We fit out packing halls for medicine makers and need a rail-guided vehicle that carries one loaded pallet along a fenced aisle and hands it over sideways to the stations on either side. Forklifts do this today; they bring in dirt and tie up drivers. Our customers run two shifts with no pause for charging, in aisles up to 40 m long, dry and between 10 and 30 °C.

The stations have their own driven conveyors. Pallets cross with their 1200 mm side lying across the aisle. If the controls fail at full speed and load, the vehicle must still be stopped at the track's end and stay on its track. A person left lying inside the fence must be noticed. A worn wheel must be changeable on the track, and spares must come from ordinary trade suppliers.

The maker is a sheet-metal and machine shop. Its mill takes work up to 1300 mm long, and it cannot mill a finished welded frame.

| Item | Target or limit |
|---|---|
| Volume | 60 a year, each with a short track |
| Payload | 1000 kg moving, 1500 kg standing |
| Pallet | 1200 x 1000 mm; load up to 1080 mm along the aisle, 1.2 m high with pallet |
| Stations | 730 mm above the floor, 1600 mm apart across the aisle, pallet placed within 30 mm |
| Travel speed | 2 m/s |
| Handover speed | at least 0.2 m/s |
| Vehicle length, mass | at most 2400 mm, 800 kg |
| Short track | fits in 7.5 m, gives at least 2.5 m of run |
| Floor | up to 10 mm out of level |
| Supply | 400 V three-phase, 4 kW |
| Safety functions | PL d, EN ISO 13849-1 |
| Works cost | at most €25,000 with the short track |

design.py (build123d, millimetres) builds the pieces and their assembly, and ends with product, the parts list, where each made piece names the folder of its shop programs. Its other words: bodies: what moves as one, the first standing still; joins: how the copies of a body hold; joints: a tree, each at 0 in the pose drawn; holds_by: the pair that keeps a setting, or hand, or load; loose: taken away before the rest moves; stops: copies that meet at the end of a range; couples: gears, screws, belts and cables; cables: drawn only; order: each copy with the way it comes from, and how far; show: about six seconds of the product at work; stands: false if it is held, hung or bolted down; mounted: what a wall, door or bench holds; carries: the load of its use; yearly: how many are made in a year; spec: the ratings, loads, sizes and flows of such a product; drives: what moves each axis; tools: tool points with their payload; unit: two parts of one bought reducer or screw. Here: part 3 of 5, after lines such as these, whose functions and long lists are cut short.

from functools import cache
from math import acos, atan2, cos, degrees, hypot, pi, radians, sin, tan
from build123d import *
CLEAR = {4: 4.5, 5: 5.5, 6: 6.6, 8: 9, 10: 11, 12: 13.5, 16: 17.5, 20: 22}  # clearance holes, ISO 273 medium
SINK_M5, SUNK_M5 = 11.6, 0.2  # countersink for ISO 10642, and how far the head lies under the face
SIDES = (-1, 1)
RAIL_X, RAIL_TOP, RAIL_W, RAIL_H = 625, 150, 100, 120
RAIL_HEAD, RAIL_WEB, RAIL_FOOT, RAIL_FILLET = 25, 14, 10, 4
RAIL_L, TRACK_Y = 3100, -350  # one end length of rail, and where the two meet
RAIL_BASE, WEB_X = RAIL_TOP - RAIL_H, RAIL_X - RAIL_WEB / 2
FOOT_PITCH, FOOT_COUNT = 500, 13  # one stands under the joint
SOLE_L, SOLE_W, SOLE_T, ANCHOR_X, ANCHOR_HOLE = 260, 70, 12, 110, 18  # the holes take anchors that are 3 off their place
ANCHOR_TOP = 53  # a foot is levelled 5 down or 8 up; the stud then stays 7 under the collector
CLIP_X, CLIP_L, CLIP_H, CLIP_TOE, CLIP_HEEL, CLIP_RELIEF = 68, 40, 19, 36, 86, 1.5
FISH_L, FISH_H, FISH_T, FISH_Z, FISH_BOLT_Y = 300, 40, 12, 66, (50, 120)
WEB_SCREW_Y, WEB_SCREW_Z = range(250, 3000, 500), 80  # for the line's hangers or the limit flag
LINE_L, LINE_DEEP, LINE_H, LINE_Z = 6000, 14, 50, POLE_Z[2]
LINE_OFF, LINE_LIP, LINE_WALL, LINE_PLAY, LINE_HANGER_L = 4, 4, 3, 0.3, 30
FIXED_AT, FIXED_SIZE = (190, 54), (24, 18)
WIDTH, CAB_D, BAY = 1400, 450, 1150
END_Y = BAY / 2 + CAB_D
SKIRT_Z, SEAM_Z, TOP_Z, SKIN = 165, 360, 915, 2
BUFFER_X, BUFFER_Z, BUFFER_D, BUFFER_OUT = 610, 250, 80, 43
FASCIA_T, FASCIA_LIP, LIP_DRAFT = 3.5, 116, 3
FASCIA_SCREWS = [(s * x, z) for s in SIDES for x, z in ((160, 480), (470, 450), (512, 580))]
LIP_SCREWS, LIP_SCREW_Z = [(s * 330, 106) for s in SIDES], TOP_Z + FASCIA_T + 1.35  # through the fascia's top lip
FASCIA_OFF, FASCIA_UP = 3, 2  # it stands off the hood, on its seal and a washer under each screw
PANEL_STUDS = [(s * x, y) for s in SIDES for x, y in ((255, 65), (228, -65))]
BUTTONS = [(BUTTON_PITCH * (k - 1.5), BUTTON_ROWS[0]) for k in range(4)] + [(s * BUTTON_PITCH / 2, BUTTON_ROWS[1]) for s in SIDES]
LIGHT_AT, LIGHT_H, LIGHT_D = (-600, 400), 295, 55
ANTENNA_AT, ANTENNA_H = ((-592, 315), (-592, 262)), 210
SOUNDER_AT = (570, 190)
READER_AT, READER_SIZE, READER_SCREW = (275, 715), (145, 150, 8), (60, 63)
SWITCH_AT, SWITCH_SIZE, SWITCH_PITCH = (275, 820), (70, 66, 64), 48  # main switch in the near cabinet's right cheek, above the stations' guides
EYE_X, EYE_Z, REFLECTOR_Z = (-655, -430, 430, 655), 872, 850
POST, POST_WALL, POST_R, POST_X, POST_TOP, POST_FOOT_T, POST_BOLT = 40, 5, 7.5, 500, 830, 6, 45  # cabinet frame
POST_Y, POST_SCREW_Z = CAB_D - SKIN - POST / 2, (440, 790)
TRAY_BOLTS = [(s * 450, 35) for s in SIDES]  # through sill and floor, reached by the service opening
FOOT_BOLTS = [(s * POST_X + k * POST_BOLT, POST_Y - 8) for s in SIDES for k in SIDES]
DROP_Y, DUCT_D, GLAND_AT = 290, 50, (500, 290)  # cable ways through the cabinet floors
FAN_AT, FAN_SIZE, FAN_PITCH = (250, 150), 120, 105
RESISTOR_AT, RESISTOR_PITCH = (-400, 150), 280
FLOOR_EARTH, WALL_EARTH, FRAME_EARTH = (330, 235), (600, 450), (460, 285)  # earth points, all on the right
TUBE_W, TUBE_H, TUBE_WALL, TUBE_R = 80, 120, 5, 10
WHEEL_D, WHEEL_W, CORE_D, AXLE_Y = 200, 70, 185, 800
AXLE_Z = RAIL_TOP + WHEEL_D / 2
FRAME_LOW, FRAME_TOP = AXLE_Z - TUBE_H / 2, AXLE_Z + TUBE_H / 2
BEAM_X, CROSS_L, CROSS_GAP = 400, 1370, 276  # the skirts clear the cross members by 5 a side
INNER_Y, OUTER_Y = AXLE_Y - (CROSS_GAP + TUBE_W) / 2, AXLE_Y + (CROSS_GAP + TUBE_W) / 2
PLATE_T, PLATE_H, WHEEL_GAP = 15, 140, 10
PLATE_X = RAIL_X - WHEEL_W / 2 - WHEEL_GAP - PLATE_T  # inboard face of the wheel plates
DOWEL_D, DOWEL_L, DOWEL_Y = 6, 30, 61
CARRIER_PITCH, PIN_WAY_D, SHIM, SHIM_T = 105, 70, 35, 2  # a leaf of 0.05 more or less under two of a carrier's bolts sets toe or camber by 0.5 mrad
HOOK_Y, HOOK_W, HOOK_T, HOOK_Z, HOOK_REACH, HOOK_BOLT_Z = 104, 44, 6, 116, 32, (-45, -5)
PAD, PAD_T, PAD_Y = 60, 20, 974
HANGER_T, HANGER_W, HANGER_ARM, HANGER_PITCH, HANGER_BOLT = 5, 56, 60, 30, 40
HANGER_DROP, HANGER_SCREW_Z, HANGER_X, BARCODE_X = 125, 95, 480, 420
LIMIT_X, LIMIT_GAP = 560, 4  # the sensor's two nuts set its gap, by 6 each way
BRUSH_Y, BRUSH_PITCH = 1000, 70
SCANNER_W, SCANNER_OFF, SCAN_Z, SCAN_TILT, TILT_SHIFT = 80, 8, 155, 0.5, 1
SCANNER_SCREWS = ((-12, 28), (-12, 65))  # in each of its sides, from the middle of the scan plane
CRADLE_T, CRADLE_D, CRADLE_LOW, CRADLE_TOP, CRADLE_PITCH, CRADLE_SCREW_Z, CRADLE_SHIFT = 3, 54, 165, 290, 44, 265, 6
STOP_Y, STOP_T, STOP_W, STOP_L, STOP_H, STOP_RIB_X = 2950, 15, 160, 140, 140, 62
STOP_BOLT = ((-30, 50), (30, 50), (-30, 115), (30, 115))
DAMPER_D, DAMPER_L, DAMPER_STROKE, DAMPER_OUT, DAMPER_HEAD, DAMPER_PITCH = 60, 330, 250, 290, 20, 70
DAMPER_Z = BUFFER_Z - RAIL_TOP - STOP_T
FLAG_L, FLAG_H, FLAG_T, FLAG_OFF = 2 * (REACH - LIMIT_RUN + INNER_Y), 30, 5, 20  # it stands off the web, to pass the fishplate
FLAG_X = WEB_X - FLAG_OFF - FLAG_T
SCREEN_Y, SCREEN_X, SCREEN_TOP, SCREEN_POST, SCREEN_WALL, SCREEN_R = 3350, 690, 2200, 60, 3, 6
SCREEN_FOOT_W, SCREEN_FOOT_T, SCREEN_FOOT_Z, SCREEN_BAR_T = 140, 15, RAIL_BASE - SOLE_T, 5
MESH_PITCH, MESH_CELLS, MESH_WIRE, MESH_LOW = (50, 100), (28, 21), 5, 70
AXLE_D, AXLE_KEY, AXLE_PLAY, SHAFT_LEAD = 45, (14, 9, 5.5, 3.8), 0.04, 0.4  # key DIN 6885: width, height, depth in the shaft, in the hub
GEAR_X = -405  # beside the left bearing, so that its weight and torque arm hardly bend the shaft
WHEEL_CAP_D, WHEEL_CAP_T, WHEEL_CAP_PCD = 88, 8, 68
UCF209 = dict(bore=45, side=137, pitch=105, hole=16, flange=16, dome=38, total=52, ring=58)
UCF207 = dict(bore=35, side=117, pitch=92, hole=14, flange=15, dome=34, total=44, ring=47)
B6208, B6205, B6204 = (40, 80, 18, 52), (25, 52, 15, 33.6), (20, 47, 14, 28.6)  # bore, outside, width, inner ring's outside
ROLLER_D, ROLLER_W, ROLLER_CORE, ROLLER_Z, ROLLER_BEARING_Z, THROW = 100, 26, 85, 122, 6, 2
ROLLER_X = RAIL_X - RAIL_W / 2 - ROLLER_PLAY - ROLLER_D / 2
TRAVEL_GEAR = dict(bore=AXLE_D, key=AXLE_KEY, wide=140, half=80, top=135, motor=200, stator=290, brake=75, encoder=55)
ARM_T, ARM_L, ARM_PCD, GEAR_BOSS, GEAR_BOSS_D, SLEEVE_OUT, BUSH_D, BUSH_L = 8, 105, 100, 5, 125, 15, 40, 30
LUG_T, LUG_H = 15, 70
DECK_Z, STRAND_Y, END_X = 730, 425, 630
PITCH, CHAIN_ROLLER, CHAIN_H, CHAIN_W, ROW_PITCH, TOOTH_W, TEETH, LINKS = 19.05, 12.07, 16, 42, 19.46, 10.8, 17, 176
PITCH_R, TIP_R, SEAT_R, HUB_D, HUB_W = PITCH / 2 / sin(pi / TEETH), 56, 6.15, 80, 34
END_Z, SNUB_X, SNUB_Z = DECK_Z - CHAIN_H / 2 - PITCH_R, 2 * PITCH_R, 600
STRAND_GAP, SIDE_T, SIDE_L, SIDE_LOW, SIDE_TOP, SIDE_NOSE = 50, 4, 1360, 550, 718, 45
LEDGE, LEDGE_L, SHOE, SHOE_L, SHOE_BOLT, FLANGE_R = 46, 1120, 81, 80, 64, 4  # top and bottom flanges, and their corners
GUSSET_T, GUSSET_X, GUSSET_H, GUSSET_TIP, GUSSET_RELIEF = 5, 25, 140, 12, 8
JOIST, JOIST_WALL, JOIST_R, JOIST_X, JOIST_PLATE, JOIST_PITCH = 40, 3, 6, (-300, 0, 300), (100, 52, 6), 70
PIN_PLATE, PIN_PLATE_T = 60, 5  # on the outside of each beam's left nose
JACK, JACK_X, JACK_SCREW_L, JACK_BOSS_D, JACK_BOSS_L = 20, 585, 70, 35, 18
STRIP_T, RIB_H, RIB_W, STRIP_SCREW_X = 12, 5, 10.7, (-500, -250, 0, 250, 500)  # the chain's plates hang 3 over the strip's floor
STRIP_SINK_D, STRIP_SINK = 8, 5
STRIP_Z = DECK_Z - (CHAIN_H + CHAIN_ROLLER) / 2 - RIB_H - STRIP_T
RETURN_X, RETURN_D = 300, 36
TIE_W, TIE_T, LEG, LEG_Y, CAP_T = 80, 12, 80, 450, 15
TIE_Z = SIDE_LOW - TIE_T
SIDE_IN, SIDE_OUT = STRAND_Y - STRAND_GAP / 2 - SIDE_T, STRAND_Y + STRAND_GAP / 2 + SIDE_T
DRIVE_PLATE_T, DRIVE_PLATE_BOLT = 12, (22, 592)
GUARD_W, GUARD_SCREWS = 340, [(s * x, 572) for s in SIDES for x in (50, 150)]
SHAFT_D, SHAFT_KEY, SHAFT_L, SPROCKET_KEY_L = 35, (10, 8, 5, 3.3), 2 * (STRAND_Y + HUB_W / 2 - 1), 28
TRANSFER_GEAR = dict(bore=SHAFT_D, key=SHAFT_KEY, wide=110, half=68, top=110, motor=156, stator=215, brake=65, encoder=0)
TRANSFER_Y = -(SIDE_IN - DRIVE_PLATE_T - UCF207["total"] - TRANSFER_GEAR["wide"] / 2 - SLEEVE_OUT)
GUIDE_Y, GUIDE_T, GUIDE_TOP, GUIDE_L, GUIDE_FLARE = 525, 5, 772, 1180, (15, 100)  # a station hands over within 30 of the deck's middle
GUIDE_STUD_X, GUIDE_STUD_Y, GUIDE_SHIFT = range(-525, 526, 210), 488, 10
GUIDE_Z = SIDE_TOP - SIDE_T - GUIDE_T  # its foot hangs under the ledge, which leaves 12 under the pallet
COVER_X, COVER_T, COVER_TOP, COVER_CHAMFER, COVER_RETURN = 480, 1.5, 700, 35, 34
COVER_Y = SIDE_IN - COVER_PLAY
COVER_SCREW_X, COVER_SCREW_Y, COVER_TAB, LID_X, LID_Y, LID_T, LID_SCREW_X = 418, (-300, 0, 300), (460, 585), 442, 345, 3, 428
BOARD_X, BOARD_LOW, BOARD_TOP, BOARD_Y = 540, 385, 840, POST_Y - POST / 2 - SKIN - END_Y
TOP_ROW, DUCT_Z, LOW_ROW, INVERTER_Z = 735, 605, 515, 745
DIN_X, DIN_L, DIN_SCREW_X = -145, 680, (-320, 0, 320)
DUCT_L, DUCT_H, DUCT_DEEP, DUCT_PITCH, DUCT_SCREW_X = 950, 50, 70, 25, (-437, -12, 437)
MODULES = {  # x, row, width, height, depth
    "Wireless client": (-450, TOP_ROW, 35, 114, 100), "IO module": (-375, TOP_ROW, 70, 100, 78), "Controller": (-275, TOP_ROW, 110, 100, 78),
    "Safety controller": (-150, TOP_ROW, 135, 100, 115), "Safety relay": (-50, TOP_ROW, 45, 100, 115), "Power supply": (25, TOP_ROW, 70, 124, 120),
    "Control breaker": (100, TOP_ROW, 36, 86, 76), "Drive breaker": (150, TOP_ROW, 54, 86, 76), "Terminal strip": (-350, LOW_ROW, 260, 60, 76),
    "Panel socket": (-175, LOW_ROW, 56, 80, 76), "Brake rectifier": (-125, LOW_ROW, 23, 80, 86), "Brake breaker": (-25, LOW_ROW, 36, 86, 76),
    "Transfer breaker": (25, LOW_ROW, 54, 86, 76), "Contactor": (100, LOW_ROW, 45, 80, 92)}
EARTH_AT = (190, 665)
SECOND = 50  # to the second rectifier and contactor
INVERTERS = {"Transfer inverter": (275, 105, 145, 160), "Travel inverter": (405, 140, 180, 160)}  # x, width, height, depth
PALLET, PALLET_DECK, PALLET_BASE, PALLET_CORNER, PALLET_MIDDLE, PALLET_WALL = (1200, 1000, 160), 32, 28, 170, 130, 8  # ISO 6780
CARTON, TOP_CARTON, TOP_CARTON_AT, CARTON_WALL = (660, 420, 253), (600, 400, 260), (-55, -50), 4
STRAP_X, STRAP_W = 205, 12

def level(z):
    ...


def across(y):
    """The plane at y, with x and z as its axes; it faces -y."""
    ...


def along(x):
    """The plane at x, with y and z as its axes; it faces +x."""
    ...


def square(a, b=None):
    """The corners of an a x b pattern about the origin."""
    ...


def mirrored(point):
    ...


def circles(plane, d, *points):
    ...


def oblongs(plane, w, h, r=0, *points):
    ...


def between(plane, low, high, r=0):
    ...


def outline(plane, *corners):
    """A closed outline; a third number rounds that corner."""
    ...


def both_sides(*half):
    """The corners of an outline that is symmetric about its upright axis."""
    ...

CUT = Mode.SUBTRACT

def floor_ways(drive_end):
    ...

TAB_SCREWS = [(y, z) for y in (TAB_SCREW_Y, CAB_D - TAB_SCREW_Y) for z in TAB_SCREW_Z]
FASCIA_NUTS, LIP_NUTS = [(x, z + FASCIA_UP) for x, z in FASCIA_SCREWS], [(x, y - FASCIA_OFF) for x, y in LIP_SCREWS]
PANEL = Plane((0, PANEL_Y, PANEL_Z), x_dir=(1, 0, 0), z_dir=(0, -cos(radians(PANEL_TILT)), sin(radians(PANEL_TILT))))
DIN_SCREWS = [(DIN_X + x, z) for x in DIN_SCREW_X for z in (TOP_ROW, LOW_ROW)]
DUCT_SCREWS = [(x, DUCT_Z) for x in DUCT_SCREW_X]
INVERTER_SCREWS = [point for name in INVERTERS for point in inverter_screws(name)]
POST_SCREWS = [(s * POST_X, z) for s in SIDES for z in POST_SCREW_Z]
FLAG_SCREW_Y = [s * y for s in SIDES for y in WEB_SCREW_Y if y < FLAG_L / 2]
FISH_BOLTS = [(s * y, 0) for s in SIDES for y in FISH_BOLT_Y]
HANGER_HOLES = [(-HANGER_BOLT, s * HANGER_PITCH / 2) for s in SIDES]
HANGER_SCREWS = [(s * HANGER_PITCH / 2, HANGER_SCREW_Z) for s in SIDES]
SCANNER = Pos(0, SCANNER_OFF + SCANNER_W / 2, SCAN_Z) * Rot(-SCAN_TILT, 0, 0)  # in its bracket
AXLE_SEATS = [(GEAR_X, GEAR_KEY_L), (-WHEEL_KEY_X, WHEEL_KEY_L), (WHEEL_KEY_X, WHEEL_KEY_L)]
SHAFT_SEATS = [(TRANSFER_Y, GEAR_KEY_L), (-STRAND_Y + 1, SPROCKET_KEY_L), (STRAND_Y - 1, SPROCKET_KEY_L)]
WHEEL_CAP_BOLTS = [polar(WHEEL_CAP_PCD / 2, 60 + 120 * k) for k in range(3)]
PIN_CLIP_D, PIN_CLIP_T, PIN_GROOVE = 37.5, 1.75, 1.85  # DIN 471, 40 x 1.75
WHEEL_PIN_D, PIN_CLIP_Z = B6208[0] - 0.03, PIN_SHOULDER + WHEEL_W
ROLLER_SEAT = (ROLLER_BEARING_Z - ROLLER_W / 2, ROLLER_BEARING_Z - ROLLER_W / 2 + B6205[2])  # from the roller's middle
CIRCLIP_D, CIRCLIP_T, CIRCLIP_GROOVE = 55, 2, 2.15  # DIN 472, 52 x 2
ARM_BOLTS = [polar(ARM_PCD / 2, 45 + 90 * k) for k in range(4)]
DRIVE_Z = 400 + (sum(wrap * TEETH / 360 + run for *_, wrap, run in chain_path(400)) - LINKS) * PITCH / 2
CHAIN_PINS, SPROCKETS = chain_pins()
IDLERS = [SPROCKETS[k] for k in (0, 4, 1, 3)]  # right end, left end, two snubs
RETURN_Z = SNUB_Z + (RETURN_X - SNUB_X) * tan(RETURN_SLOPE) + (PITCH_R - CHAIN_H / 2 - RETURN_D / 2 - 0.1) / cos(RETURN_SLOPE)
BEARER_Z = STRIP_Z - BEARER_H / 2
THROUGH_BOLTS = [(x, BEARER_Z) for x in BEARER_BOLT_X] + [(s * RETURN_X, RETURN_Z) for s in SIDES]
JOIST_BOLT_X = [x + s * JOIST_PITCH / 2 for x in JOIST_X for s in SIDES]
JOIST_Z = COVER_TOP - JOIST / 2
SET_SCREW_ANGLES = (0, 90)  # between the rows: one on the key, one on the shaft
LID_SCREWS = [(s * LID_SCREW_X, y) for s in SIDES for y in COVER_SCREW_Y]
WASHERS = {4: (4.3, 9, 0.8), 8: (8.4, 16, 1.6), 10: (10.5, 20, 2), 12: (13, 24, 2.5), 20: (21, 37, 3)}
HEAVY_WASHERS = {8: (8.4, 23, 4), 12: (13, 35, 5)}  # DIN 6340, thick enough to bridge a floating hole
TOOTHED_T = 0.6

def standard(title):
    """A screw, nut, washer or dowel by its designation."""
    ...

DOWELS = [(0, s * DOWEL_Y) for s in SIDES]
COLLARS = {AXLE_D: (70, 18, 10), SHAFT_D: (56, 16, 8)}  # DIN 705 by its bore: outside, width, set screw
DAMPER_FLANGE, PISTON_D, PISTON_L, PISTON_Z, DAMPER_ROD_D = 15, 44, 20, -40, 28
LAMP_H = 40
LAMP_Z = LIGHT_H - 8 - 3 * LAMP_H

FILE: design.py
READER_CORNERS = square(2 * READER_SCREW[0], 2 * READER_SCREW[1])


def make_station_reader():
    with BuildPart() as reader:
        extrude(oblongs(Plane.XY, *READER_SIZE[:2], 8), READER_SIZE[2])
        chamfer(reader.edges().group_by(Axis.Z)[-1], 1.5)
        extrude(circles(Plane.XY, 14), -16)
        extrude(circles(Plane.XY, CLEAR[4], *READER_CORNERS), READER_SIZE[2], mode=CUT)
        extrude(circles(level(6), 9, *READER_CORNERS), READER_SIZE[2], mode=CUT)
    return reader.part


def make_isolator():
    """The main switch lies behind the cheek, whose outside is z = 0: line and earth terminals below, switched ones on top."""
    w, h, d = SWITCH_SIZE
    with BuildPart() as switch:
        extrude(oblongs(level(-SKIN), w, h, 3), -d)
        extrude(oblongs(level(-SKIN - d), 7, 7, 0, *[((k - 2) * w / 5, s * (h / 2 - 8)) for k in range(5) for s in SIDES]), 5, mode=CUT)
        extrude(circles(level(-SKIN), 8.2), -20, mode=CUT)
        extrude(circles(level(-SKIN), 4, *square(SWITCH_PITCH)), -12, mode=CUT)
    return switch.part


SWITCH_PLATE_T = 5


def make_isolator_handle():
    """Its grip takes a padlock."""
    with BuildPart() as handle:
        extrude(oblongs(Plane.XY, SWITCH_SIZE[1], SWITCH_SIZE[1], 5), SWITCH_PLATE_T)
        extrude(circles(Plane.XY, 54), 12)
        extrude(oblongs(Plane.XY, 12, 52, 4), 30)
        extrude(circles(Plane.XY, 8), -20)
        extrude(circles(along(0), 8, (16, 21)), 6, both=True, mode=CUT)
        extrude(circles(Plane.XY, CLEAR[4], *square(SWITCH_PITCH)), SWITCH_PLATE_T, mode=CUT)
    return handle.part


def make_reflector():
    with BuildPart() as reflector:
        extrude(oblongs(Plane.XY, 46, 66, 4), 6)
        extrude(oblongs(level(6), 40, 60, 2), -0.6, mode=CUT)
    return reflector.part


def make_din_rail():
    """Top-hat rail EN 60715, 35 x 7.5."""
    with BuildPart() as rail:
        extrude(outline(along(0), *both_sides((13.5, 0), (13.5, 6.5), (17.5, 6.5), (17.5, 7.5), (12.5, 7.5), (12.5, 1))), DIN_L / 2, both=True)
        extrude(circles(Plane.XY, CLEAR[4], *[(x, 0) for x in DIN_SCREW_X]), 1, mode=CUT)
    return rail.part


def make_wiring_duct():
    with BuildPart() as duct:
        extrude(between(along(0), (-DUCT_H / 2, 0), (DUCT_H / 2, DUCT_DEEP)), DUCT_L / 2, both=True)
        extrude(between(along(0), (2 - DUCT_H / 2, 2), (DUCT_H / 2 - 2, DUCT_DEEP)), DUCT_L / 2, both=True, mode=CUT)
        extrude(oblongs(across(0), 16, 2 * DUCT_DEEP - 24, 0, *[(k * DUCT_PITCH, DUCT_DEEP) for k in range(-18, 19)]), DUCT_H, both=True, mode=CUT)
        extrude(circles(Plane.XY, CLEAR[4], *[(x, 0) for x in DUCT_SCREW_X]), 2, mode=CUT)
    return duct.part


def din_module(name, poles, toggle=False):
    """A module that clips over the top-hat rail, with a row of terminals above and below its nose."""
    _, _, w, h, d = MODULES[name]
    pitch = w / poles
    with BuildPart() as module:
        extrude(outline(along(0), *both_sides((17.6, 7.5), (17.6, 6.4), (17, 6.4), (17.6, 3), (h / 2, 3), (h / 2, d - 12), (h / 2 - 16, d - 12), (h / 2 - 16, d))), w / 2, both=True)
        extrude(oblongs(level(d - 12), min(pitch - 3, 7), 7, 0, *[((k + 0.5) * pitch - w / 2, s * (h / 2 - 8)) for k in range(poles) for s in SIDES]), -5, mode=CUT)
        if toggle:
            extrude(oblongs(level(d), w - 8, 8, 0, (0, 6)), 10)
        else:
            extrude(oblongs(level(d), w - 8, h - 44), -1, mode=CUT)
    return module.part


PLUG_L = 40


def make_panel_plug():
    """Ends the fascia's leads; it stands on the floor of its socket at z = 0."""
    _, _, w, h, _ = MODULES["Panel socket"]
    with BuildPart() as plug:
        extrude(oblongs(Plane.XY, w - 8.4, h - 44.4, 3), PLUG_L)
        chamfer(plug.edges().group_by(Axis.Z)[-1], 2)
    return plug.part


def inverter(name):
    _, w, h, d = INVERTERS[name]
    with BuildPart() as unit:
        extrude(oblongs(Plane.XY, w, h, 3), 4)
        extrude(oblongs(level(4), w, h - 34), d - 4)
        extrude(oblongs(Plane.XY, 5, h, 0, *[(x, 0) for x in range(-40, 41, 10)]).moved(Pos(0, 0, 6)), 12, mode=CUT)
        extrude(oblongs(level(d), 60, 50, 3, (0, 20)), 4)
        extrude(circles(Plane.XY, CLEAR[4], *square(w - 14, h - 14)), 4, mode=CUT)
    return unit.part


def make_fan():
    with BuildPart() as fan:
        extrude(oblongs(Plane.XY, FAN_SIZE, FAN_SIZE, 6), 25)
        extrude(circles(Plane.XY, FAN_SIZE - 8), 25, mode=CUT)
        extrude(circles(Plane.XY, 44), 25)
        with BuildSketch():
            with PolarLocations(38, 24):
                Rectangle(40, 3)
        extrude(amount=3)
        with BuildSketch(level(22)):
            with PolarLocations(38, 24):
                Rectangle(40, 3)
        extrude(amount=3)
        extrude(circles(Plane.XY, CLEAR[4], *square(FAN_PITCH)), 25, mode=CUT)
    return fan.part


def make_resistor():
    with BuildPart() as resistor:
        extrude(oblongs(Plane.XY, RESISTOR_PITCH + 20, 60, 4), 3)
        extrude(oblongs(Plane.XY, RESISTOR_PITCH - 30, 60), 40)
        extrude(oblongs(level(40), RESISTOR_PITCH, 4, 0, *[(0, y) for y in range(-24, 25, 8)]), -8, mode=CUT)
        extrude(circles(Plane.XY, CLEAR[5], *mirrored((RESISTOR_PITCH / 2, 0))), 3, mode=CUT)
    return resistor.part


def make_pallet():
    length, width, height = PALLET
    with BuildPart() as pallet:
        extrude(oblongs(Plane.XY, length, width, 30), height)
        chamfer(pallet.edges().group_by(Axis.Z)[0], 5)
        spans = [[sorted((s * PALLET_MIDDLE / 2, s * (size / 2 - PALLET_CORNER))) for s in SIDES] for size in (length, width)]
        for plane, pair in ((across(0), spans[0]), (along(0), spans[1])):
            for a, b in pair:
                extrude(between(plane, (a, PALLET_BASE), (b, height - PALLET_DECK), 22), length, both=True, mode=CUT)
        for a, b in spans[0]:
            for c, d in spans[1]:
                extrude(between(Plane.XY, (a + 25, c + 25), (b - 25, d - 25), 30), height - PALLET_WALL, mode=CUT)
        blocks = [[(0, PALLET_MIDDLE), *[(s * (size - PALLET_CORNER) / 2, PALLET_CORNER) for s in SIDES]] for size in (length, width)]
        for x, w in blocks[0]:
            for y, h in blocks[1]:  # the blocks are hollow
                extrude(oblongs(level(height), w - 2 * PALLET_WALL, h - 2 * PALLET_WALL, 22, (x, y)), PALLET_WALL - height, mode=CUT)
    return pallet.part


def carton(length, width, height, strapped):
    """Corrugated board; the goods in it aren't drawn."""
    with BuildPart() as box:
        extrude(oblongs(Plane.XY, length - 6, width - 6), height)
        chamfer(box.edges(), CARTON_WALL)
        extrude(oblongs(level(CARTON_WALL), length - 6 - 2 * CARTON_WALL, width - 6 - 2 * CARTON_WALL), height - 2 * CARTON_WALL, mode=CUT)
        extrude(oblongs(level(height), length - 30, 3), -CARTON_WALL, mode=CUT)  # the flaps meet here
        if strapped:  # the two straps sink into the edges, and stand out at the sides
            extrude(oblongs(level(CARTON_WALL), STRAP_W, 2, 0, *square(2 * STRAP_X, width - 6)), height - 2 * CARTON_WALL)
    return box.part


# ---------------------------------------------------------------- where each copy lies
UP, DOWN, LEFT, RIGHT, FRONT, BACK = (0, 0, 1), (0, 0, -1), (-1, 0, 0), (1, 0, 0), (0, -1, 0), (0, 1, 0)
TURN, FLIP = Rot(0, 0, 180), Rot(180, 0, 0)
ENDS = (Location(), TURN)
NEAR, FAR = CABINETS = [end * Pos(0, -END_Y, 0) for end in ENDS]


def seat(x, y, z, out, x_dir=None):
    """A place whose z points out of the face that a screw, nut or ring bears on."""
    return Location(Plane((x, y, z), x_dir=x_dir or (UP if out[0] else RIGHT), z_dir=out))


def on(places, *offsets):
    return [place * offset for place in places for offset in offsets]


def spots(points, z):
    return [Pos(x, y, z) for x, y in points]


def radial(r, z):
    return seat(r, 0, z, RIGHT)


at = {}

# Track
RAIL_JOINTS = [Pos(s * RAIL_X, TRACK_Y, RAIL_BASE) for s in SIDES]
at["Rail"] = on(RAIL_JOINTS, *ENDS)
at["Fishplate"] = on(RAIL_JOINTS, Pos(RAIL_WEB / 2, 0, FISH_Z - RAIL_BASE))
at["Fish bolt"] = on(at["Fishplate"], *[seat(FISH_T, y, z, RIGHT, BACK) for y, z in FISH_BOLTS])
FEET = on(RAIL_JOINTS, *[Pos(0, FOOT_PITCH * (k - FOOT_COUNT // 2), 0) for k in range(FOOT_COUNT)])
at["Levelling plate"] = on(FEET, Pos(0, 0, -SOLE_T))
at["Anchor"], at["Anchor nut"] = (on(FEET, *spots(mirrored((ANCHOR_X, 0)), z)) for z in (-RAIL_BASE, 0))
at["Rail clip"] = on(FEET, *[end * Pos(CLIP_X, 0, 0) for end in ENDS])
at["Clip bolt"] = on(at["Rail clip"], Pos(0, 0, CLIP_H))
at["Stop base"] = on(at["Rail"], Pos(0, STOP_Y, RAIL_H))
at["Stop face"] = on(at["Stop base"], Pos(0, 0, STOP_T))
at["Stop rib"] = on(at["Stop base"], *spots(mirrored((STOP_RIB_X, STOP_T)), STOP_T))
at["Stop bolt"] = on(at["Stop base"], *spots(STOP_BOLT, STOP_T))
at["Damper"] = at["Damper rod"] = on(at["Stop face"], seat(0, 0, DAMPER_Z, FRONT))
at["Damper bolt"] = on(at["Damper"], *spots(square(DAMPER_PITCH), DAMPER_FLANGE))
at["Limit flag"] = [Pos(-FLAG_X - FLAG_T / 2, TRACK_Y, WEB_SCREW_Z)]
at["Flag spacer"] = [seat(-WEB_X, TRACK_Y + y, WEB_SCREW_Z, RIGHT) for y in FLAG_SCREW_Y]
at["Flag screw"] = on(at["Flag spacer"], Pos(0, 0, FLAG_OFF + FLAG_T - SUNK_M5))
at["Conductor line"], at["Barcode tape"] = [Pos(WEB_X, TRACK_Y, 0)], [Pos(-WEB_X, TRACK_Y, 0)]
at["Line end cap"] = on(at["Conductor line"], Pos(0, -LINE_L / 2, 0))
at["Line hanger"] = on(at["Conductor line"], *[Pos(0, s * y, 0) for s in SIDES for y in WEB_SCREW_Y])
at["Line screw"] = on(at["Line hanger"], seat(SUNK_M5 - LINE_OFF, 0, WEB_SCREW_Z, LEFT))
at["Fixed point"] = on(at["Conductor line"], Pos(0, *FIXED_AT))
at["Fixed point screw"] = on(at["Fixed point"], seat(-LINE_OFF - LINE_WALL, 0, 0, LEFT))
SCREENS = [Pos(0, TRACK_Y, 0) * end * Pos(0, SCREEN_Y, 0) for end in ENDS]
at["Screen foot"], at["Screen post"] = (on(SCREENS, *spots(mirrored((SCREEN_X, 0)), z)) for z in (SCREEN_FOOT_Z, SCREEN_FOOT_Z + SCREEN_FOOT_T))
at["Screen bar"] = on(SCREENS, Pos(0, 0, SCREEN_TOP - SCREEN_BAR_T))
at["Screen mesh"] = on(SCREENS, Pos(0, -SCREEN_POST / 2, MESH_LOW + (MESH_CELLS[1] * MESH_PITCH[1] + MESH_WIRE) / 2))
at["Anchor"] += on(SCREENS, *spots(square(2 * SCREEN_X, 2 * ANCHOR_X), 0))
at["Anchor nut"] += on(SCREENS, *spots(square(2 * SCREEN_X, 2 * ANCHOR_X), SCREEN_FOOT_Z + SCREEN_FOOT_T))

# Chassis
at["Side beam"] = [end * Pos(BEAM_X, 0, AXLE_Z) for end in ENDS]
at["Inner cross member"] = on(ENDS, Pos(0, -INNER_Y, AXLE_Z))
at["Outer cross member"] = on(ENDS, Pos(0, -OUTER_Y, AXLE_Z))
at["Axle plate"], at["Idler plate"] = ([Pos(x, y, AXLE_Z) for x in (-PLATE_X - PLATE_T, PLATE_X)] for y in (AXLE_Y, -AXLE_Y))
at["Roller pad"] = on(ENDS, *[Pos(s * ROLLER_X, -PAD_Y, FRAME_LOW - PAD_T) for s in SIDES])
at["Deck post"] = on(ENDS, *[Pos(s * BEAM_X, LEG_Y, FRAME_TOP) for s in SIDES])
at["Post cap"] = on(at["Deck post"], Pos(0, 0, TIE_Z - CAP_T - FRAME_TOP))
at["Tray boss"] = on(CABINETS, *spots(TRAY_BOLTS + FOOT_BOLTS, FRAME_TOP))
at["Hook"] = [Pos(s * PLATE_X, k * (AXLE_Y - HOOK_Y), AXLE_Z) * ENDS[s < 0] for s in SIDES for k in SIDES]
at["Hook bolt"] = on(at["Hook"], *[seat(-HOOK_T, 0, z, LEFT) for z in HOOK_BOLT_Z])
at["Rail brush"] = on(ENDS, *[Pos(s * RAIL_X, -BRUSH_Y, FRAME_LOW) for s in SIDES])
at["Brush screw"] = on(at["Rail brush"], *[seat(s * BRUSH_PITCH / 2, 0, -4, DOWN) for s in SIDES])
at["Buffer"] = on(ENDS, *[seat(s * BUFFER_X, -OUTER_Y - TUBE_W / 2, BUFFER_Z, FRONT) for s in SIDES])
at["Buffer nut"] = on(at["Buffer"], Pos(0, 0, -TUBE_WALL) * FLIP)
at["Hanger"] = [Pos(HANGER_X, -INNER_Y, FRAME_LOW), Pos(-BARCODE_X, -OUTER_Y, FRAME_LOW) * TURN]
at["Collector"], at["Barcode reader"] = ([place * Pos(0, 0, -FRAME_LOW)] for place in at["Hanger"])
at["Hanger screw"] = on(at["Collector"] + at["Barcode reader"], *[seat(-HANGER_T, y, z, LEFT) for y, z in HANGER_SCREWS])
at["Limit bracket"] = [Pos(-LIMIT_X, s * INNER_Y, FRAME_LOW) * TURN for s in SIDES]
at["Hanger bolt"] = on(at["Hanger"] + at["Limit bracket"], *[seat(x, y, -HANGER_T, DOWN) for x, y in HANGER_HOLES])
at["Limit switch"] = on(at["Limit bracket"], seat(0, 0, WEB_SCREW_Z - FRAME_LOW, RIGHT, BACK))
at["Limit switch nut"] = on(at["Limit switch"], Location(), Pos(0, 0, -HANGER_T) * FLIP)
at["Scanner bracket"] = on(ENDS, Pos(0, TUBE_W / 2 - OUTER_Y, 0))
at["Bracket screw"] = on(at["Scanner bracket"], *[seat(s * CRADLE_PITCH / 2, CRADLE_T, CRADLE_SCREW_Z, BACK) for s in SIDES])
at["Scanner"] = on(at["Scanner bracket"], SCANNER)
at["Scanner screw"] = on(at["Scanner"], *[seat(s * (SCANNER_W / 2 + CRADLE_T), y, z, (s, 0, 0)) for s in SIDES for y, z in SCANNER_SCREWS])
at["Duct grommet"] = on(ENDS, *[seat(s * BEAM_X, wall - INNER_Y, AXLE_Z, FRONT) for wall in (-TUBE_W / 2, TUBE_W / 2 - TUBE_WALL) for s in SIDES])
at["Port grommet"] = [seat(BEAM_X - TUBE_W / 2, 0, AXLE_Z, LEFT)]

# Idler wheels and guide rollers
at["Idler wheel"] = at["Idler tyre"] = [seat(s * RAIL_X, -AXLE_Y, AXLE_Z, (s, 0, 0)) for s in SIDES]
at["Wheel bearing inner"] = at["Wheel bearing outer"] = on(at["Idler wheel"], *[f * Pos(0, 0, WHEEL_W / 2 - B6208[2]) for f in (Location(), FLIP)])
at["Wheel sleeve"] = on(at["Idler wheel"], Pos(0, 0, B6208[2] - WHEEL_W / 2))
at["Wheel pin"] = at["Pin carrier"] = [seat(s * (PLATE_X - SHIM_T), -AXLE_Y, AXLE_Z, (s, 0, 0), BACK) for s in SIDES]
at["Shim pack"] = [seat(s * (PLATE_X - SHIM_T), y - AXLE_Y, AXLE_Z + z, (s, 0, 0), DOWN) for s in SIDES for y, z in square(CARRIER_PITCH)]
at["Carrier washer"] = on(at["Pin carrier"], *[place * FLIP for place in spots(square(CARRIER_PITCH), -PLATE_T)])
at["Carrier bolt"] = on(at["Carrier washer"], Pos(0, 0, WASHERS[12][2]))
at["Pin circlip"] = on(at["Wheel pin"], Pos(0, 0, PIN_CLIP_Z + PIN_GROOVE - PIN_CLIP_T))
at["Stub washer"] = on(at["Wheel pin"], Pos(THROW, 0, -PLATE_T) * FLIP)
at["Stub bolt"] = on(at["Stub washer"], Pos(0, 0, WASHERS[20][2]))
at["Eccentric bush"] = on(ENDS, *[Pos(s * ROLLER_X, THROW - PAD_Y, ROLLER_Z + ROLLER_BEARING_Z) * TURN for s in SIDES])
at["Roller bearing inner"] = at["Roller bearing outer"] = at["Eccentric bush"]
at["Guide roller"] = at["Roller tyre"] = on(at["Eccentric bush"], Pos(0, 0, -ROLLER_SEAT[0]))
at["Circlip"] = on(at["Eccentric bush"], Pos(0, 0, -CIRCLIP_T))
at["Roller washer"] = on(at["Eccentric bush"], seat(0, THROW, 0, DOWN))
at["Roller bolt"] = on(at["Roller washer"], Pos(0, 0, HEAVY_WASHERS[12][2]))

# Drive axle
AXLE = Pos(0, AXLE_Y, AXLE_Z)
at["Travel shaft"] = [AXLE]
at["Travel gear key"], at["Wheel key"] = ([AXLE * Pos(x, 0, AXLE_D / 2 - AXLE_KEY[2]) for x, _ in seats] for seats in (AXLE_SEATS[:1], AXLE_SEATS[1:]))
at["Drive wheel"] = at["Drive tyre"] = [AXLE * seat(s * RAIL_X, 0, 0, (s, 0, 0)) for s in SIDES]
at["Wheel cap"] = on(at["Drive wheel"], Pos(0, 0, WHEEL_W / 2))
at["Wheel bolt"], at["Cap bolt"] = on(at["Wheel cap"], Pos(0, 0, WHEEL_CAP_T)), on(at["Wheel cap"], *spots(WHEEL_CAP_BOLTS, WHEEL_CAP_T))
at["Axle bearing"] = at["Axle bearing insert"] = [AXLE * seat(s * PLATE_X, 0, 0, (-s, 0, 0)) for s in SIDES]
at["Axle bearing bolt"] = on(at["Axle bearing"], *spots(square(UCF209["pitch"]), UCF209["flange"]))
at["Bearing dowel"] = on(at["Axle bearing"], *spots(DOWELS, -PLATE_T))
at["Axle collar"] = [AXLE * seat(GEAR_X + s * (TRAVEL_GEAR["wide"] / 2 + SLEEVE_OUT), 0, 0, (s, 0, 0)) for s in SIDES]
for part in ("gear case", "hollow shaft", "stator", "rotor", "brake", "cowl", "encoder"):
    at[f"Travel {part}"] = [AXLE * Pos(GEAR_X, 0, 0) * TURN]

# Conveyor
KEY_ANGLE = (SPROCKETS[2][2] + 180 / TEETH) % (360 / TEETH) - 180 / TEETH  # the keyways point at a tooth gap
SHAFT = Pos(0, 0, DRIVE_Z) * Rot(0, -KEY_ANGLE, 0) * seat(0, 0, 0, RIGHT, BACK)
at["Transfer shaft"], at["Transfer hollow shaft"] = [SHAFT], [SHAFT * Pos(TRANSFER_Y, 0, 0) * TURN]
at["Transfer gear key"], at["Sprocket key"] = ([SHAFT * Pos(x, 0, SHAFT_D / 2 - SHAFT_KEY[2]) for x, _ in seats] for seats in (SHAFT_SEATS[:1], SHAFT_SEATS[1:]))
for part in ("gear case", "stator", "rotor", "brake", "cowl"):
    at[f"Transfer {part}"] = [seat(0, TRANSFER_Y, DRIVE_Z, RIGHT, FRONT)]
at["Shaft collar"] = [seat(0, TRANSFER_Y + TRANSFER_GEAR["wide"] / 2 + SLEEVE_OUT, DRIVE_Z, BACK, UP)]
at["Drive plate"] = [end * Pos(0, SIDE_IN, DRIVE_Z) for end in ENDS[::-1]]
at["Shaft bearing"] = at["Shaft bearing insert"] = on(at["Drive plate"], seat(0, -DRIVE_PLATE_T, 0, FRONT, DOWN))
at["Shaft bearing washer"] = on(at["Shaft bearing"], *spots(square(UCF207["pitch"]), UCF207["flange"]))
at["Shaft bearing bolt"] = on(at["Shaft bearing washer"], Pos(0, 0, WASHERS[12][2]))

at["Bearing set screw"] = [place * radial((unit["bore"] - AXLE_PLAY) / 2 + 8, unit["total"] - 5) for name, unit in (("Axle bearing", UCF209), ("Shaft bearing", UCF207)) for place in at[name]]
for part, bore, screw_l in (("Axle collar", AXLE_D, 12), ("Shaft collar", SHAFT_D, 10)):
    at[f"{part} screw"] = on(at[part], radial((bore - AXLE_PLAY) / 2 + screw_l, COLLARS[bore][1] / 2))
at["Torque arm"] = [at[f"{name} gear case"][0] * seat(g["wide"] / 2 + GEAR_BOSS, 0, 0, RIGHT, DOWN) for name, g in (("Travel", TRAVEL_GEAR), ("Transfer", TRANSFER_GEAR))]
at["Arm bolt"] = on(at["Torque arm"], *spots(ARM_BOLTS, ARM_T))
at["Torque bush"] = on(at["Torque arm"], Pos(0, -ARM_L, ARM_T / 2))
at["Torque washer"] = on(at["Torque bush"], Pos(0, 0, -BUSH_L / 2) * FLIP)
at["Travel torque bolt"], at["Transfer torque bolt"] = ([place * Pos(0, 0, WASHERS[12][2])] for place in at["Torque washer"])
at["Torque spacer"] = [at["Torque bush"][1] * Pos(0, 0, BUSH_L / 2)]
at["Torque lug"] = [Pos(at["Torque bush"][0].position) * Pos(-BUSH_L / 2 - LUG_T, 0, 0)]
at["Drive sprocket"] = [seat(0, s * STRAND_Y, DRIVE_Z, FRONT) * Rot(0, 0, KEY_ANGLE) for s in SIDES]
SET_SCREW_TIPS = (SHAFT_D / 2 - SHAFT_KEY[2] + SHAFT_KEY[1], (SHAFT_D - AXLE_PLAY) / 2)
at["Sprocket screw"] = on(at["Drive sprocket"], *[Rot(0, 0, angle) * radial(tip + 16, 0) for angle, tip in zip(SET_SCREW_ANGLES, SET_SCREW_TIPS)])
at["Idler sprocket"] = [seat(x, s * STRAND_Y, z, FRONT) * Rot(0, 0, gap) for s in SIDES for x, z, gap in IDLERS]
at["Idler bearing inner"] = at["Idler bearing outer"] = on(at["Idler sprocket"], *[f * Pos(0, 0, HUB_W / 2 - B6204[2]) for f in (Location(), FLIP)])
at["Idler spacer"] = on(at["Idler bearing inner"], Pos(0, 0, B6204[2]))
at["Idler pin"] = at["Idler sprocket"]
FACES = [(s * SIDE_IN, -s) for s in SIDES] + [(s * SIDE_OUT, s) for s in SIDES]  # the beam plates' outsides and the way they face: two inner, two outer
at["Beam plate"] = [Pos(0, y - k * SIDE_T, 0) * ENDS[k < 0] for y, k in FACES]
at["Foot gusset"] = on(at["Beam plate"], *[Pos(s * BEAM_X + k * GUSSET_X, SIDE_T, SIDE_LOW + SIDE_T) for s in SIDES for k in SIDES])
at["Jack block"] = [Pos(JACK_X, y + k * JACK / 2, END_Z) for y, k in FACES]
at["Jack screw"] = on(at["Jack block"], seat(END_X - JACK_BOSS_D / 2 - JACK_SCREW_L - JACK_X, 0, 0, LEFT, BACK))
at["Jack nut"] = on(at["Jack block"], seat(-JACK / 2, 0, 0, LEFT, UP))
at["Jack boss"] = [seat(END_X, y, END_Z, (0, k, 0)) for y, k in FACES]
at["Take-up bolt"] = on(at["Jack boss"], Pos(0, 0, JACK_BOSS_L))
at["Pin washer"], at["Pin plate"] = ([seat(-END_X, y, END_Z, (0, k, 0)) for y, k in faces] for faces in (FACES[:2], FACES[2:]))
at["Pin bolt"] = [*on(at["Pin washer"], Pos(0, 0, WASHERS[10][2])), *on(at["Pin plate"], Pos(0, 0, PIN_PLATE_T)),
                  *[seat(s * SNUB_X, y, SNUB_Z, (0, k, 0)) for y, k in FACES[2:] for s in SIDES]]
at["Snub bolt"] = [seat(s * SNUB_X, y + k * DRIVE_PLATE_T, SNUB_Z, (0, k, 0)) for y, k in FACES[:2] for s in SIDES]
at["Drive plate bolt"] = [seat(x, y - k * SIDE_T, z, (0, -k, 0)) for y, k in FACES[:2] for x, z in mirrored(DRIVE_PLATE_BOLT)]
at["Beam bolt"], at["Beam nut"] = ([seat(x, y, z, (0, k, 0)) for y, k in faces for x, z in THROUGH_BOLTS] for faces in (FACES[:2], FACES[2:]))
at["Deck joist"] = [Pos(x, 0, JOIST_Z) for x in JOIST_X]
at["Joist plate"] = on(at["Deck joist"], *[end * Pos(0, SIDE_IN, 0) for end in ENDS])
at["Joist bolt"] = [seat(x, y + k * JOIST_PLATE[2], BEARER_Z, (0, k, 0)) for y, k in FACES[:2] for x in JOIST_BOLT_X]
at["Joist nut"] = [seat(x, y, BEARER_Z, (0, k, 0)) for y, k in FACES[2:] for x in JOIST_BOLT_X]
at["Chain"] = [Pos(0, s * STRAND_Y, 0) for s in SIDES]
at["Chain bearer"], at["Wear strip"] = (on(at["Chain"], Pos(0, 0, z)) for z in (BEARER_Z, STRIP_Z))
at["Strip screw"] = on(at["Wear strip"], *[Pos(x, 0, STRIP_T - STRIP_SINK) for x in STRIP_SCREW_X])
at["Return shoe"] = on(at["Chain"], *[seat(s * RETURN_X, STRAND_GAP / 2, RETURN_Z, FRONT) for s in SIDES])
at["Cross tie"] = [Pos(s * BEAM_X, 0, TIE_Z) for s in SIDES]
at["Tie bolt"], at["Deck bolt"] = ([Pos(s * BEAM_X, y + k * SHOE_BOLT, SIDE_LOW + SIDE_T) for y, k in faces for s in SIDES] for faces in (FACES[:2], FACES[2:]))
at["Deck washer"] = on(at["Deck bolt"], Pos(0, 0, -SIDE_T - TIE_T - CAP_T) * FLIP)
at["Deck nut"] = on(at["Deck washer"], Pos(0, 0, HEAVY_WASHERS[12][2]))
at["Chain guard"] = on(ENDS[::-1], Pos(0, SIDE_OUT, DRIVE_Z))
at["Guard screw"] = on(at["Chain guard"], *[seat(x, SKIN, z - DRIVE_Z, BACK) for x, z in GUARD_SCREWS])
at["Pallet guide"] = on(ENDS, Pos(0, GUIDE_Y, GUIDE_Z))
at["Guide stud"] = on(ENDS, *[seat(x, GUIDE_STUD_Y, SIDE_TOP, DOWN) for x in GUIDE_STUD_X])
at["Guide washer"] = on(at["Guide stud"], Pos(0, 0, SIDE_T + GUIDE_T))
at["Guide nut"] = on(at["Guide washer"], Pos(0, 0, WASHERS[8][2]))
at["Side cover"] = on(ENDS, Pos(COVER_X, 0, 0))
at["Cover screw"] = on(ENDS, *[seat(COVER_SCREW_X, y, FRAME_LOW - COVER_T, DOWN) for y in COVER_SCREW_Y])
at["Cover tab screw"] = on(ENDS, *[seat(COVER_TAB[0], s * (COVER_Y - COVER_T), COVER_TAB[1], (0, -s, 0)) for s in SIDES])
at["Lid nut"] = on(ENDS, *[seat(LID_SCREW_X, y, COVER_TOP - COVER_T, DOWN) for y in COVER_SCREW_Y])
at["Deck lid"], at["Lid screw"] = [Pos(0, 0, COVER_TOP)], spots(LID_SCREWS, COVER_TOP + LID_T)

# Cabinets
at["Control skirt"] = at["Control hood"] = [NEAR]
at["Drive skirt"] = at["Drive hood"] = [FAR]
at["Control wall"], at["Drive wall"] = ([cabinet * Pos(0, CAB_D, 0)] for cabinet in CABINETS)
at["Reader cheek"] = [cabinet * Pos(s * (WIDTH - SKIN) / 2, 0, 0) for cabinet, s in zip(CABINETS, SIDES)]
at["Switch cheek"], at["Cheek"] = ([cabinet * Pos(-s * (WIDTH - SKIN) / 2, 0, 0)] for cabinet, s in zip(CABINETS, SIDES))
at["Skirt panel"] = on(CABINETS, *spots(mirrored(((WIDTH - SKIN) / 2, 0)), 0))
at["Skirt screw"] = on(CABINETS, *[seat(s * WIDTH / 2, y, z, (s, 0, 0)) for s in SIDES for y, z in TAB_SCREWS])
at["Skirt nut"] = on(at["Skirt screw"], Pos(0, 0, -2 * SKIN) * FLIP)
at["Tray washer"], at["Foot washer"] = on(CABINETS, *spots(TRAY_BOLTS, SEAM_Z + SKIN)), on(CABINETS, *spots(FOOT_BOLTS, SEAM_Z + POST_FOOT_T))
at["Tray screw"], at["Foot screw"] = (on(at[name], Pos(0, 0, HEAVY_WASHERS[8][2])) for name in ("Tray washer", "Foot washer"))
at["Post foot"] = on(CABINETS, *[Pos(s * POST_X, POST_Y, SEAM_Z) for s in SIDES])
at["Cabinet post"] = on(at["Post foot"], Pos(0, 0, POST_FOOT_T))
at["Post plug"] = on(at["Post foot"], Pos(0, 0, POST_TOP - SEAM_Z))
at["Hood screw"] = on(CABINETS, *[seat(x, CAB_D, z, BACK) for x, z in POST_SCREWS])
at["Floor grommet"] = [cabinet * place for k, cabinet in enumerate(CABINETS) for place in spots(floor_ways(k), SEAM_Z)]
at["Gland"] = [NEAR * Pos(*GLAND_AT, SEAM_Z)]
at["Gland nut"] = on(at["Gland"], Pos(0, 0, -SKIN) * FLIP)
at["Fan"], at["Braking resistor"] = [NEAR * Pos(*FAN_AT, SEAM_Z)], [FAR * Pos(*RESISTOR_AT, SEAM_Z)]
at["Fan screw"] = on(at["Fan"], *spots(square(FAN_PITCH), 25))
at["Fan nut"] = on(at["Fan screw"], Pos(0, 0, -25 - SKIN) * FLIP)
at["Resistor screw"] = on(at["Braking resistor"], *spots(mirrored((RESISTOR_PITCH / 2, 0)), 3))
at["Resistor nut"] = on(at["Resistor screw"], Pos(0, 0, -3 - SKIN) * FLIP)
at["Hatch seal"], at["Fascia"] = CABINETS, on(CABINETS, Pos(0, -FASCIA_OFF, FASCIA_UP))
at["Fascia washer"] = on(CABINETS, *[seat(x, 0, z, FRONT) for x, z in FASCIA_NUTS], *spots(LIP_NUTS, TOP_Z))
at["Fascia nut"] = on(at["Fascia washer"], Pos(0, 0, -SKIN) * FLIP)
at["Fascia screw"] = on(at["Fascia"], *[seat(x, -FASCIA_T, z, FRONT) for x, z in FASCIA_SCREWS], *spots(LIP_SCREWS, LIP_SCREW_Z))
PANELS = on(at["Fascia"], PANEL.location)
at["Button plate"], at["Stop plate"] = PANELS[:1], PANELS[1:]
at["Panel stud"] = on(PANELS, *[Pos(x, y, SKIN) * FLIP for x, y in PANEL_STUDS])
at["Panel washer"] = on(at["Panel stud"], Pos(0, 0, SKIN + FASCIA_T))
at["Panel nut"] = on(at["Panel washer"], Pos(0, 0, WASHERS[4][2]))
CONTROLS = on(PANELS[:1], *spots(BUTTONS, SKIN)) + on(PANELS[1:], *spots(BUTTONS[3:4], SKIN))
at["Key switch"], at["Reset button"], at["Run lamp"], at["Stop button"], at["Jog switch"] = CONTROLS[:1], CONTROLS[1:2], CONTROLS[2:3], CONTROLS[3::3], CONTROLS[4:6]
at["Light base"], at["Sounder"] = [NEAR * Pos(*LIGHT_AT, TOP_Z)], [FAR * Pos(*SOUNDER_AT, TOP_Z)]
for k, part in enumerate(("Green lamp", "Amber lamp", "Red lamp", "Light cap")):
    at[part] = on(at["Light base"], Pos(0, 0, LAMP_Z + k * LAMP_H))
at["Ring nut"] = on(CONTROLS + at["Light base"] + at["Sounder"], Pos(0, 0, -SKIN) * FLIP)
at["Antenna"] = on([NEAR], *spots(ANTENNA_AT, TOP_Z))
at["Antenna nut"] = on(at["Antenna"], Pos(0, 0, -SKIN) * FLIP)
at["Photocell"], at["Reflector"] = ([cabinet * seat(x, CAB_D, z, BACK, LEFT) for x in EYE_X] for cabinet, z in zip(CABINETS, (EYE_Z, REFLECTOR_Z)))
at["Photocell nut"] = on(at["Photocell"], Pos(0, 0, -SKIN) * FLIP)
at["Station reader"] = [cabinet * seat(s * WIDTH / 2, *READER_AT, (s, 0, 0), BACK) for cabinet, s in zip(CABINETS, SIDES)]
at["Reader screw"] = on(at["Station reader"], *spots(READER_CORNERS, 6))
at["Reader nut"] = on(at["Reader screw"], Pos(0, 0, -6 - SKIN) * FLIP)
at["Isolator"] = at["Isolator handle"] = [NEAR * seat(WIDTH / 2, *SWITCH_AT, RIGHT, BACK)]
at["Isolator screw"] = on(at["Isolator"], *spots(square(SWITCH_PITCH), SWITCH_PLATE_T))

# Mounting plate
BOARD = [seat(0, BOARD_Y, 0, FRONT)]
at["Mounting plate"], at["Plate screw"] = [Pos(0, BOARD_Y, 0)], on(BOARD, *spots(POST_SCREWS, 0))
at["DIN rail"], at["Rail screw"] = on(BOARD, *spots([(DIN_X, TOP_ROW), (DIN_X, LOW_ROW)], 0)), on(BOARD, *spots(DIN_SCREWS, 1))
at["Wiring duct"], at["Duct screw"] = on(BOARD, Pos(0, DUCT_Z, 0)), on(BOARD, *spots(DUCT_SCREWS, 2))
at["Plate nut"] = on(BOARD, *[place * FLIP for place in spots(DIN_SCREWS + DUCT_SCREWS + INVERTER_SCREWS, -SKIN)])
at["Inverter screw"] = on(BOARD, *spots(INVERTER_SCREWS, 4))
for part, (x, *_) in INVERTERS.items():
    at[part] = on(BOARD, Pos(x, INVERTER_Z, 0))
for part, (x, row, *_) in MODULES.items():
    at[part] = on(BOARD, *[Pos(x + k * SECOND, row, 0) for k in range(1 + (part in ("Brake rectifier", "Contactor")))])
at["Panel plug"] = on(at["Panel socket"], Pos(0, 0, MODULES["Panel socket"][4] - 1))

# Earth points: mounting plate, then skirt and wall of each cabinet, then both ends of the chassis. Paint is masked there
at["Earth stud"] = on(BOARD, Pos(*EARTH_AT, -SKIN)) + [cabinet * place for cabinet, s in ((NEAR, 1), (FAR, -1)) for place in (
    Pos(s * FLOOR_EARTH[0], FLOOR_EARTH[1], SEAM_Z - SKIN), seat(s * WALL_EARTH[0], CAB_D, WALL_EARTH[1], FRONT))]
at["Toothed washer"] = on(at["Earth stud"], Pos(0, 0, SKIN)) + [seat(FRAME_EARTH[0], s * (INNER_Y + TUBE_W / 2), FRAME_EARTH[1], (0, s, 0)) for s in SIDES]
at["Earth nut"], at["Earth screw"] = (on(washers, Pos(0, 0, TOOTHED_T)) for washers in (at["Toothed washer"][:5], at["Toothed washer"][5:]))

# Load: three layers of four cartons, laid crosswise, and one on top
PINWHEEL = (CARTON[1] / 2, -CARTON[0] / 2)
at["Pallet"] = [Pos(0, 0, DECK_Z)]
at["Carton"] = [Rot(0, 0, 90 * k) * Pos(s * PINWHEEL[0], PINWHEEL[1], DECK_Z + PALLET[2] + layer * CARTON[2]) for layer, s in enumerate((-1, 1, -1)) for k in range(4)]
at["Top carton"] = [Pos(*TOP_CARTON_AT, DECK_Z + PALLET[2] + 3 * CARTON[2])]

# Screws in tapped holes are set with medium thread locker, but for jack and earth screws
STANDARD = {
    "Fish bolt": "ISO4017 M10x25", "Stop bolt": "ISO4017 M12x35", "Damper bolt": "ISO4017 M10x30", "Flag screw": "ISO10642 M5x35", "Line screw": "ISO10642 M5x16",
    "Fixed point screw": "ISO7380 M5x20", "Carrier washer": "ISO7089 M12", "Carrier bolt": "ISO4017 M12x35", "Bearing dowel": f"ISO2338 {DOWEL_D}x{DOWEL_L}",
    "Hook bolt": "ISO4017 M10x20", "Brush screw": "ISO4762 M5x10", "Hanger screw": "ISO4762 M6x12", "Hanger bolt": "ISO4762 M5x12", "Scanner screw": "ISO4762 M5x10",
    "Bracket screw": "ISO4762 M5x10", "Stub washer": "ISO7089 M20", "Stub bolt": "ISO4017 M20x45",
    "Roller bolt": "ISO4017 M12x65", "Wheel bolt": "ISO4017 M12x35", "Cap bolt": "ISO4017 M8x20", "Axle bearing bolt": "ISO4017 M14x30",
    "Shaft bearing washer": "ISO7089 M12", "Shaft bearing bolt": "ISO4017 M12x30", "Bearing set screw": "ISO4026 M8x8", "Arm bolt": "ISO4017 M8x20",
    "Axle collar screw": "ISO4026 M10x12", "Shaft collar screw": "ISO4026 M8x10", "Sprocket screw": "ISO4026 M8x16",
    "Torque washer": "ISO7089 M12", "Travel torque bolt": "ISO4017 M12x45", "Transfer torque bolt": "ISO4017 M12x80",
    "Jack screw": "ISO4017 M8x70", "Jack nut": "ISO4032 M8", "Take-up bolt": "ISO4017 M10x40", "Pin washer": "ISO7089 M10", "Pin bolt": "ISO4017 M10x25",
    "Snub bolt": "ISO4017 M10x30", "Drive plate bolt": "ISO4017 M10x16", "Beam bolt": "ISO4017 M8x70", "Beam nut": "ISO7040 M8", "Strip screw": "ISO4762 M4x12",
    "Joist bolt": "ISO4017 M8x80", "Joist nut": "ISO7040 M8", "Tie bolt": "ISO4017 M12x20", "Deck bolt": "ISO4017 M12x55", "Deck nut": "ISO7040 M12", "Guard screw": "ISO7380 M4x6",
    "Guide stud": "STUD M8x25", "Guide washer": "ISO7089 M8", "Guide nut": "ISO7040 M8", "Skirt nut": "CLINCH M5", "Skirt screw": "ISO7380 M5x8", "Isolator screw": "ISO7380 M4x16",
    "Cover screw": "ISO7380 M5x8", "Cover tab screw": "ISO7380 M4x6", "Lid nut": "CLINCH M6", "Lid screw": "ISO7380 M6x12", "Tray screw": "ISO4762 M8x20", "Foot screw": "ISO4762 M8x25",
    "Hood screw": "ISO7380 M5x8", "Fan screw": "ISO4762 M4x30", "Fan nut": "CLINCH M4", "Resistor screw": "ISO4762 M5x10", "Resistor nut": "CLINCH M5",
    "Fascia nut": "CLINCH M5", "Fascia screw": "ISO7380 M5x16",
    "Panel stud": "STUD M4x12", "Panel washer": "ISO7089 M4", "Panel nut": "ISO4032 M4", "Antenna nut": "ISO4035 M10x0.75", "Reader screw": "ISO7380 M4x12", "Reader nut": "CLINCH M4",
    "Plate screw": "ISO7380 M5x8", "Plate nut": "CLINCH M4", "Rail screw": "ISO7380 M4x8", "Duct screw": "ISO7380 M4x8", "Inverter screw": "ISO4762 M4x10",
    "Earth stud": "STUD M5x12", "Earth nut": "ISO4032 M5", "Earth screw": "ISO4762 M5x8"}


def copies(name, shape=None):
    shape = standard(STANDARD[name]) if shape is None else shape
    return [place * shape for place in at[name]]


# ---------------------------------------------------------------- materials, bought units, cables and order of assembly
STEEL, SHEET, C45, TREAD = "mild steel S235", "steel DC01", "steel C45", "TPU"
YELLOW, GREY, PANEL_GREY, FRAME = "#f2b015 paint", "#4b5258 paint", "#8b8c86 paint", "#33373b paint"
ZINC, BLACK, PU = "zinc steel", "blackened steel", "#8c2f1b plastic"
MADE = [
    ("aluminium 6063-T6", "aluminium", ["Rail", "Rail clip"]),
    (STEEL, ZINC, ["Levelling plate", "Fishplate", "Hook", "Hanger", "Limit bracket", "Scanner bracket", "Pin carrier", "Torque arm", "Drive plate"]),
    (STEEL, YELLOW, ["Stop base", "Stop face", "Stop rib", "Screen post", "Screen foot", "Screen bar", "Beam plate", "Foot gusset", "Jack block", "Chain bearer", "Cross tie", "Deck joist", "Joist plate", "Deck lid"]),
    (STEEL, FRAME, ["Side beam", "Inner cross member", "Outer cross member", "Axle plate", "Idler plate", "Roller pad", "Torque lug", "Deck post", "Post cap",
        "Tray boss", "Cabinet post", "Post foot", "Limit flag"]),
    (C45, "steel", ["Travel shaft", "Transfer shaft"]),
    ("cast iron", "cast iron", ["Drive wheel", "Idler wheel"]),
    (TREAD, PU, ["Drive tyre", "Idler tyre", "Roller tyre"]),
    (STEEL, BLACK, ["Wheel cap", "Wheel sleeve", "Jack boss", "Pin plate", "Idler spacer", "Torque spacer"]),
    (C45, BLACK, ["Wheel pin", "Guide roller", "Eccentric bush", "Drive sprocket", "Idler sprocket", "Idler pin"]),
    ("HDPE", "black plastic", ["Wear strip", "Return shoe"]),
    (SHEET, YELLOW, ["Chain guard", "Side cover", "Control hood", "Drive hood", "Cheek", "Reader cheek", "Switch cheek", "Control wall", "Drive wall"]),
    ("stainless steel 304", "stainless steel", ["Pallet guide"]),
    (SHEET, GREY, ["Control skirt", "Drive skirt", "Skirt panel"]),
    ("ABS V0", "#18191b plastic", ["Fascia"]),
    (SHEET, PANEL_GREY, ["Button plate", "Stop plate"]),
    ("galvanised steel DX51D", ZINC, ["Mounting plate"]),
]


def bought(title, finish, grams=None, *threads, **more):
    return {"bought": title, "finish": finish, **({"grams": grams} if grams else {}), **({"threads": list(threads)} if threads else {}), **more}


def thread(male, d, pitch, start, end):
    return {"male": male, "d": d, "pitch": pitch, "from": list(start), "to": list(end)}


def stud(d, pitch, length=16):
    return thread(True, d, pitch, (0, 0, 0), (0, 0, -length))


def nut_thread(d, pitch):
    return thread(False, d, pitch, (0, 0, 0), (0, 0, 4))


def set_screw_thread(bore, outside, z, d=8):
    return thread(False, d, {8: 1.25, 10: 1.5}[d], (outside / 2, 0, z), (bore / 2, 0, z))


def gearmotor(name, title, g, grams):
    face = g["wide"] / 2 + GEAR_BOSS
    arm = [thread(False, 8, 1.25, (face, y, z), (face - 16, y, z)) for y, z in ARM_BOLTS]
    looks = {"gear case": MOTOR, "hollow shaft": "steel", "stator": MOTOR, "rotor": "steel", "brake": BLACK, "cowl": MOTOR, "encoder": "aluminium"}
    return {f"{name} {part}": bought(title, looks[part], mass, *(arm if part == "gear case" else [])) for part, mass in zip(looks, grams)}


MOTOR, DARK, PALE, RUBBER = "#4a6580 paint", "#26282b plastic", "#d6d8d8 plastic", {"material": "rubber EPDM"}
HANGER_THREADS = [thread(False, 6, 1, (0, y, z), (12, y, z)) for y, z in HANGER_SCREWS]
STACK_LIGHT = "stack light 24 V 3 W, three tiers, on a pole"
DAMPER = f"hydraulic end buffer, stroke {DAMPER_STROKE}, 2.5 kJ, 12 kN, with gas spring return"
MAIN_SWITCH = "panel main switch 4 poles 400 V 32 A, with padlockable handle and a through terminal for earth"
PANEL_PLUG = "keyed plug and rail socket, 24 poles 24 V, latching"
SAFE_SENSOR = "inductive safety sensor M18 24 V, range 8, two self-testing outputs, PL d"
BOUGHT = {
    **gearmotor("Travel", "helical-bevel gearbox 7.5:1 with brake motor 400 V 3 kW 1440 rpm, 20 N m brake and safety encoder", TRAVEL_GEAR, (19000, 4000, 21000, 7500, 4500, 800, 500)),
    **gearmotor("Transfer", "helical-bevel gearbox 29:1 with brake motor 400 V 0.75 kW 1420 rpm, 10 N m brake", TRANSFER_GEAR, (10000, 2200, 8500, 3000, 2500, 500)),
    "Anchor": bought("bonded floor anchor M12 with levelling nut", ZINC, 75, thread(True, 12, 1.75, (0, 0, RAIL_BASE - SOLE_T), (0, 0, ANCHOR_TOP))),
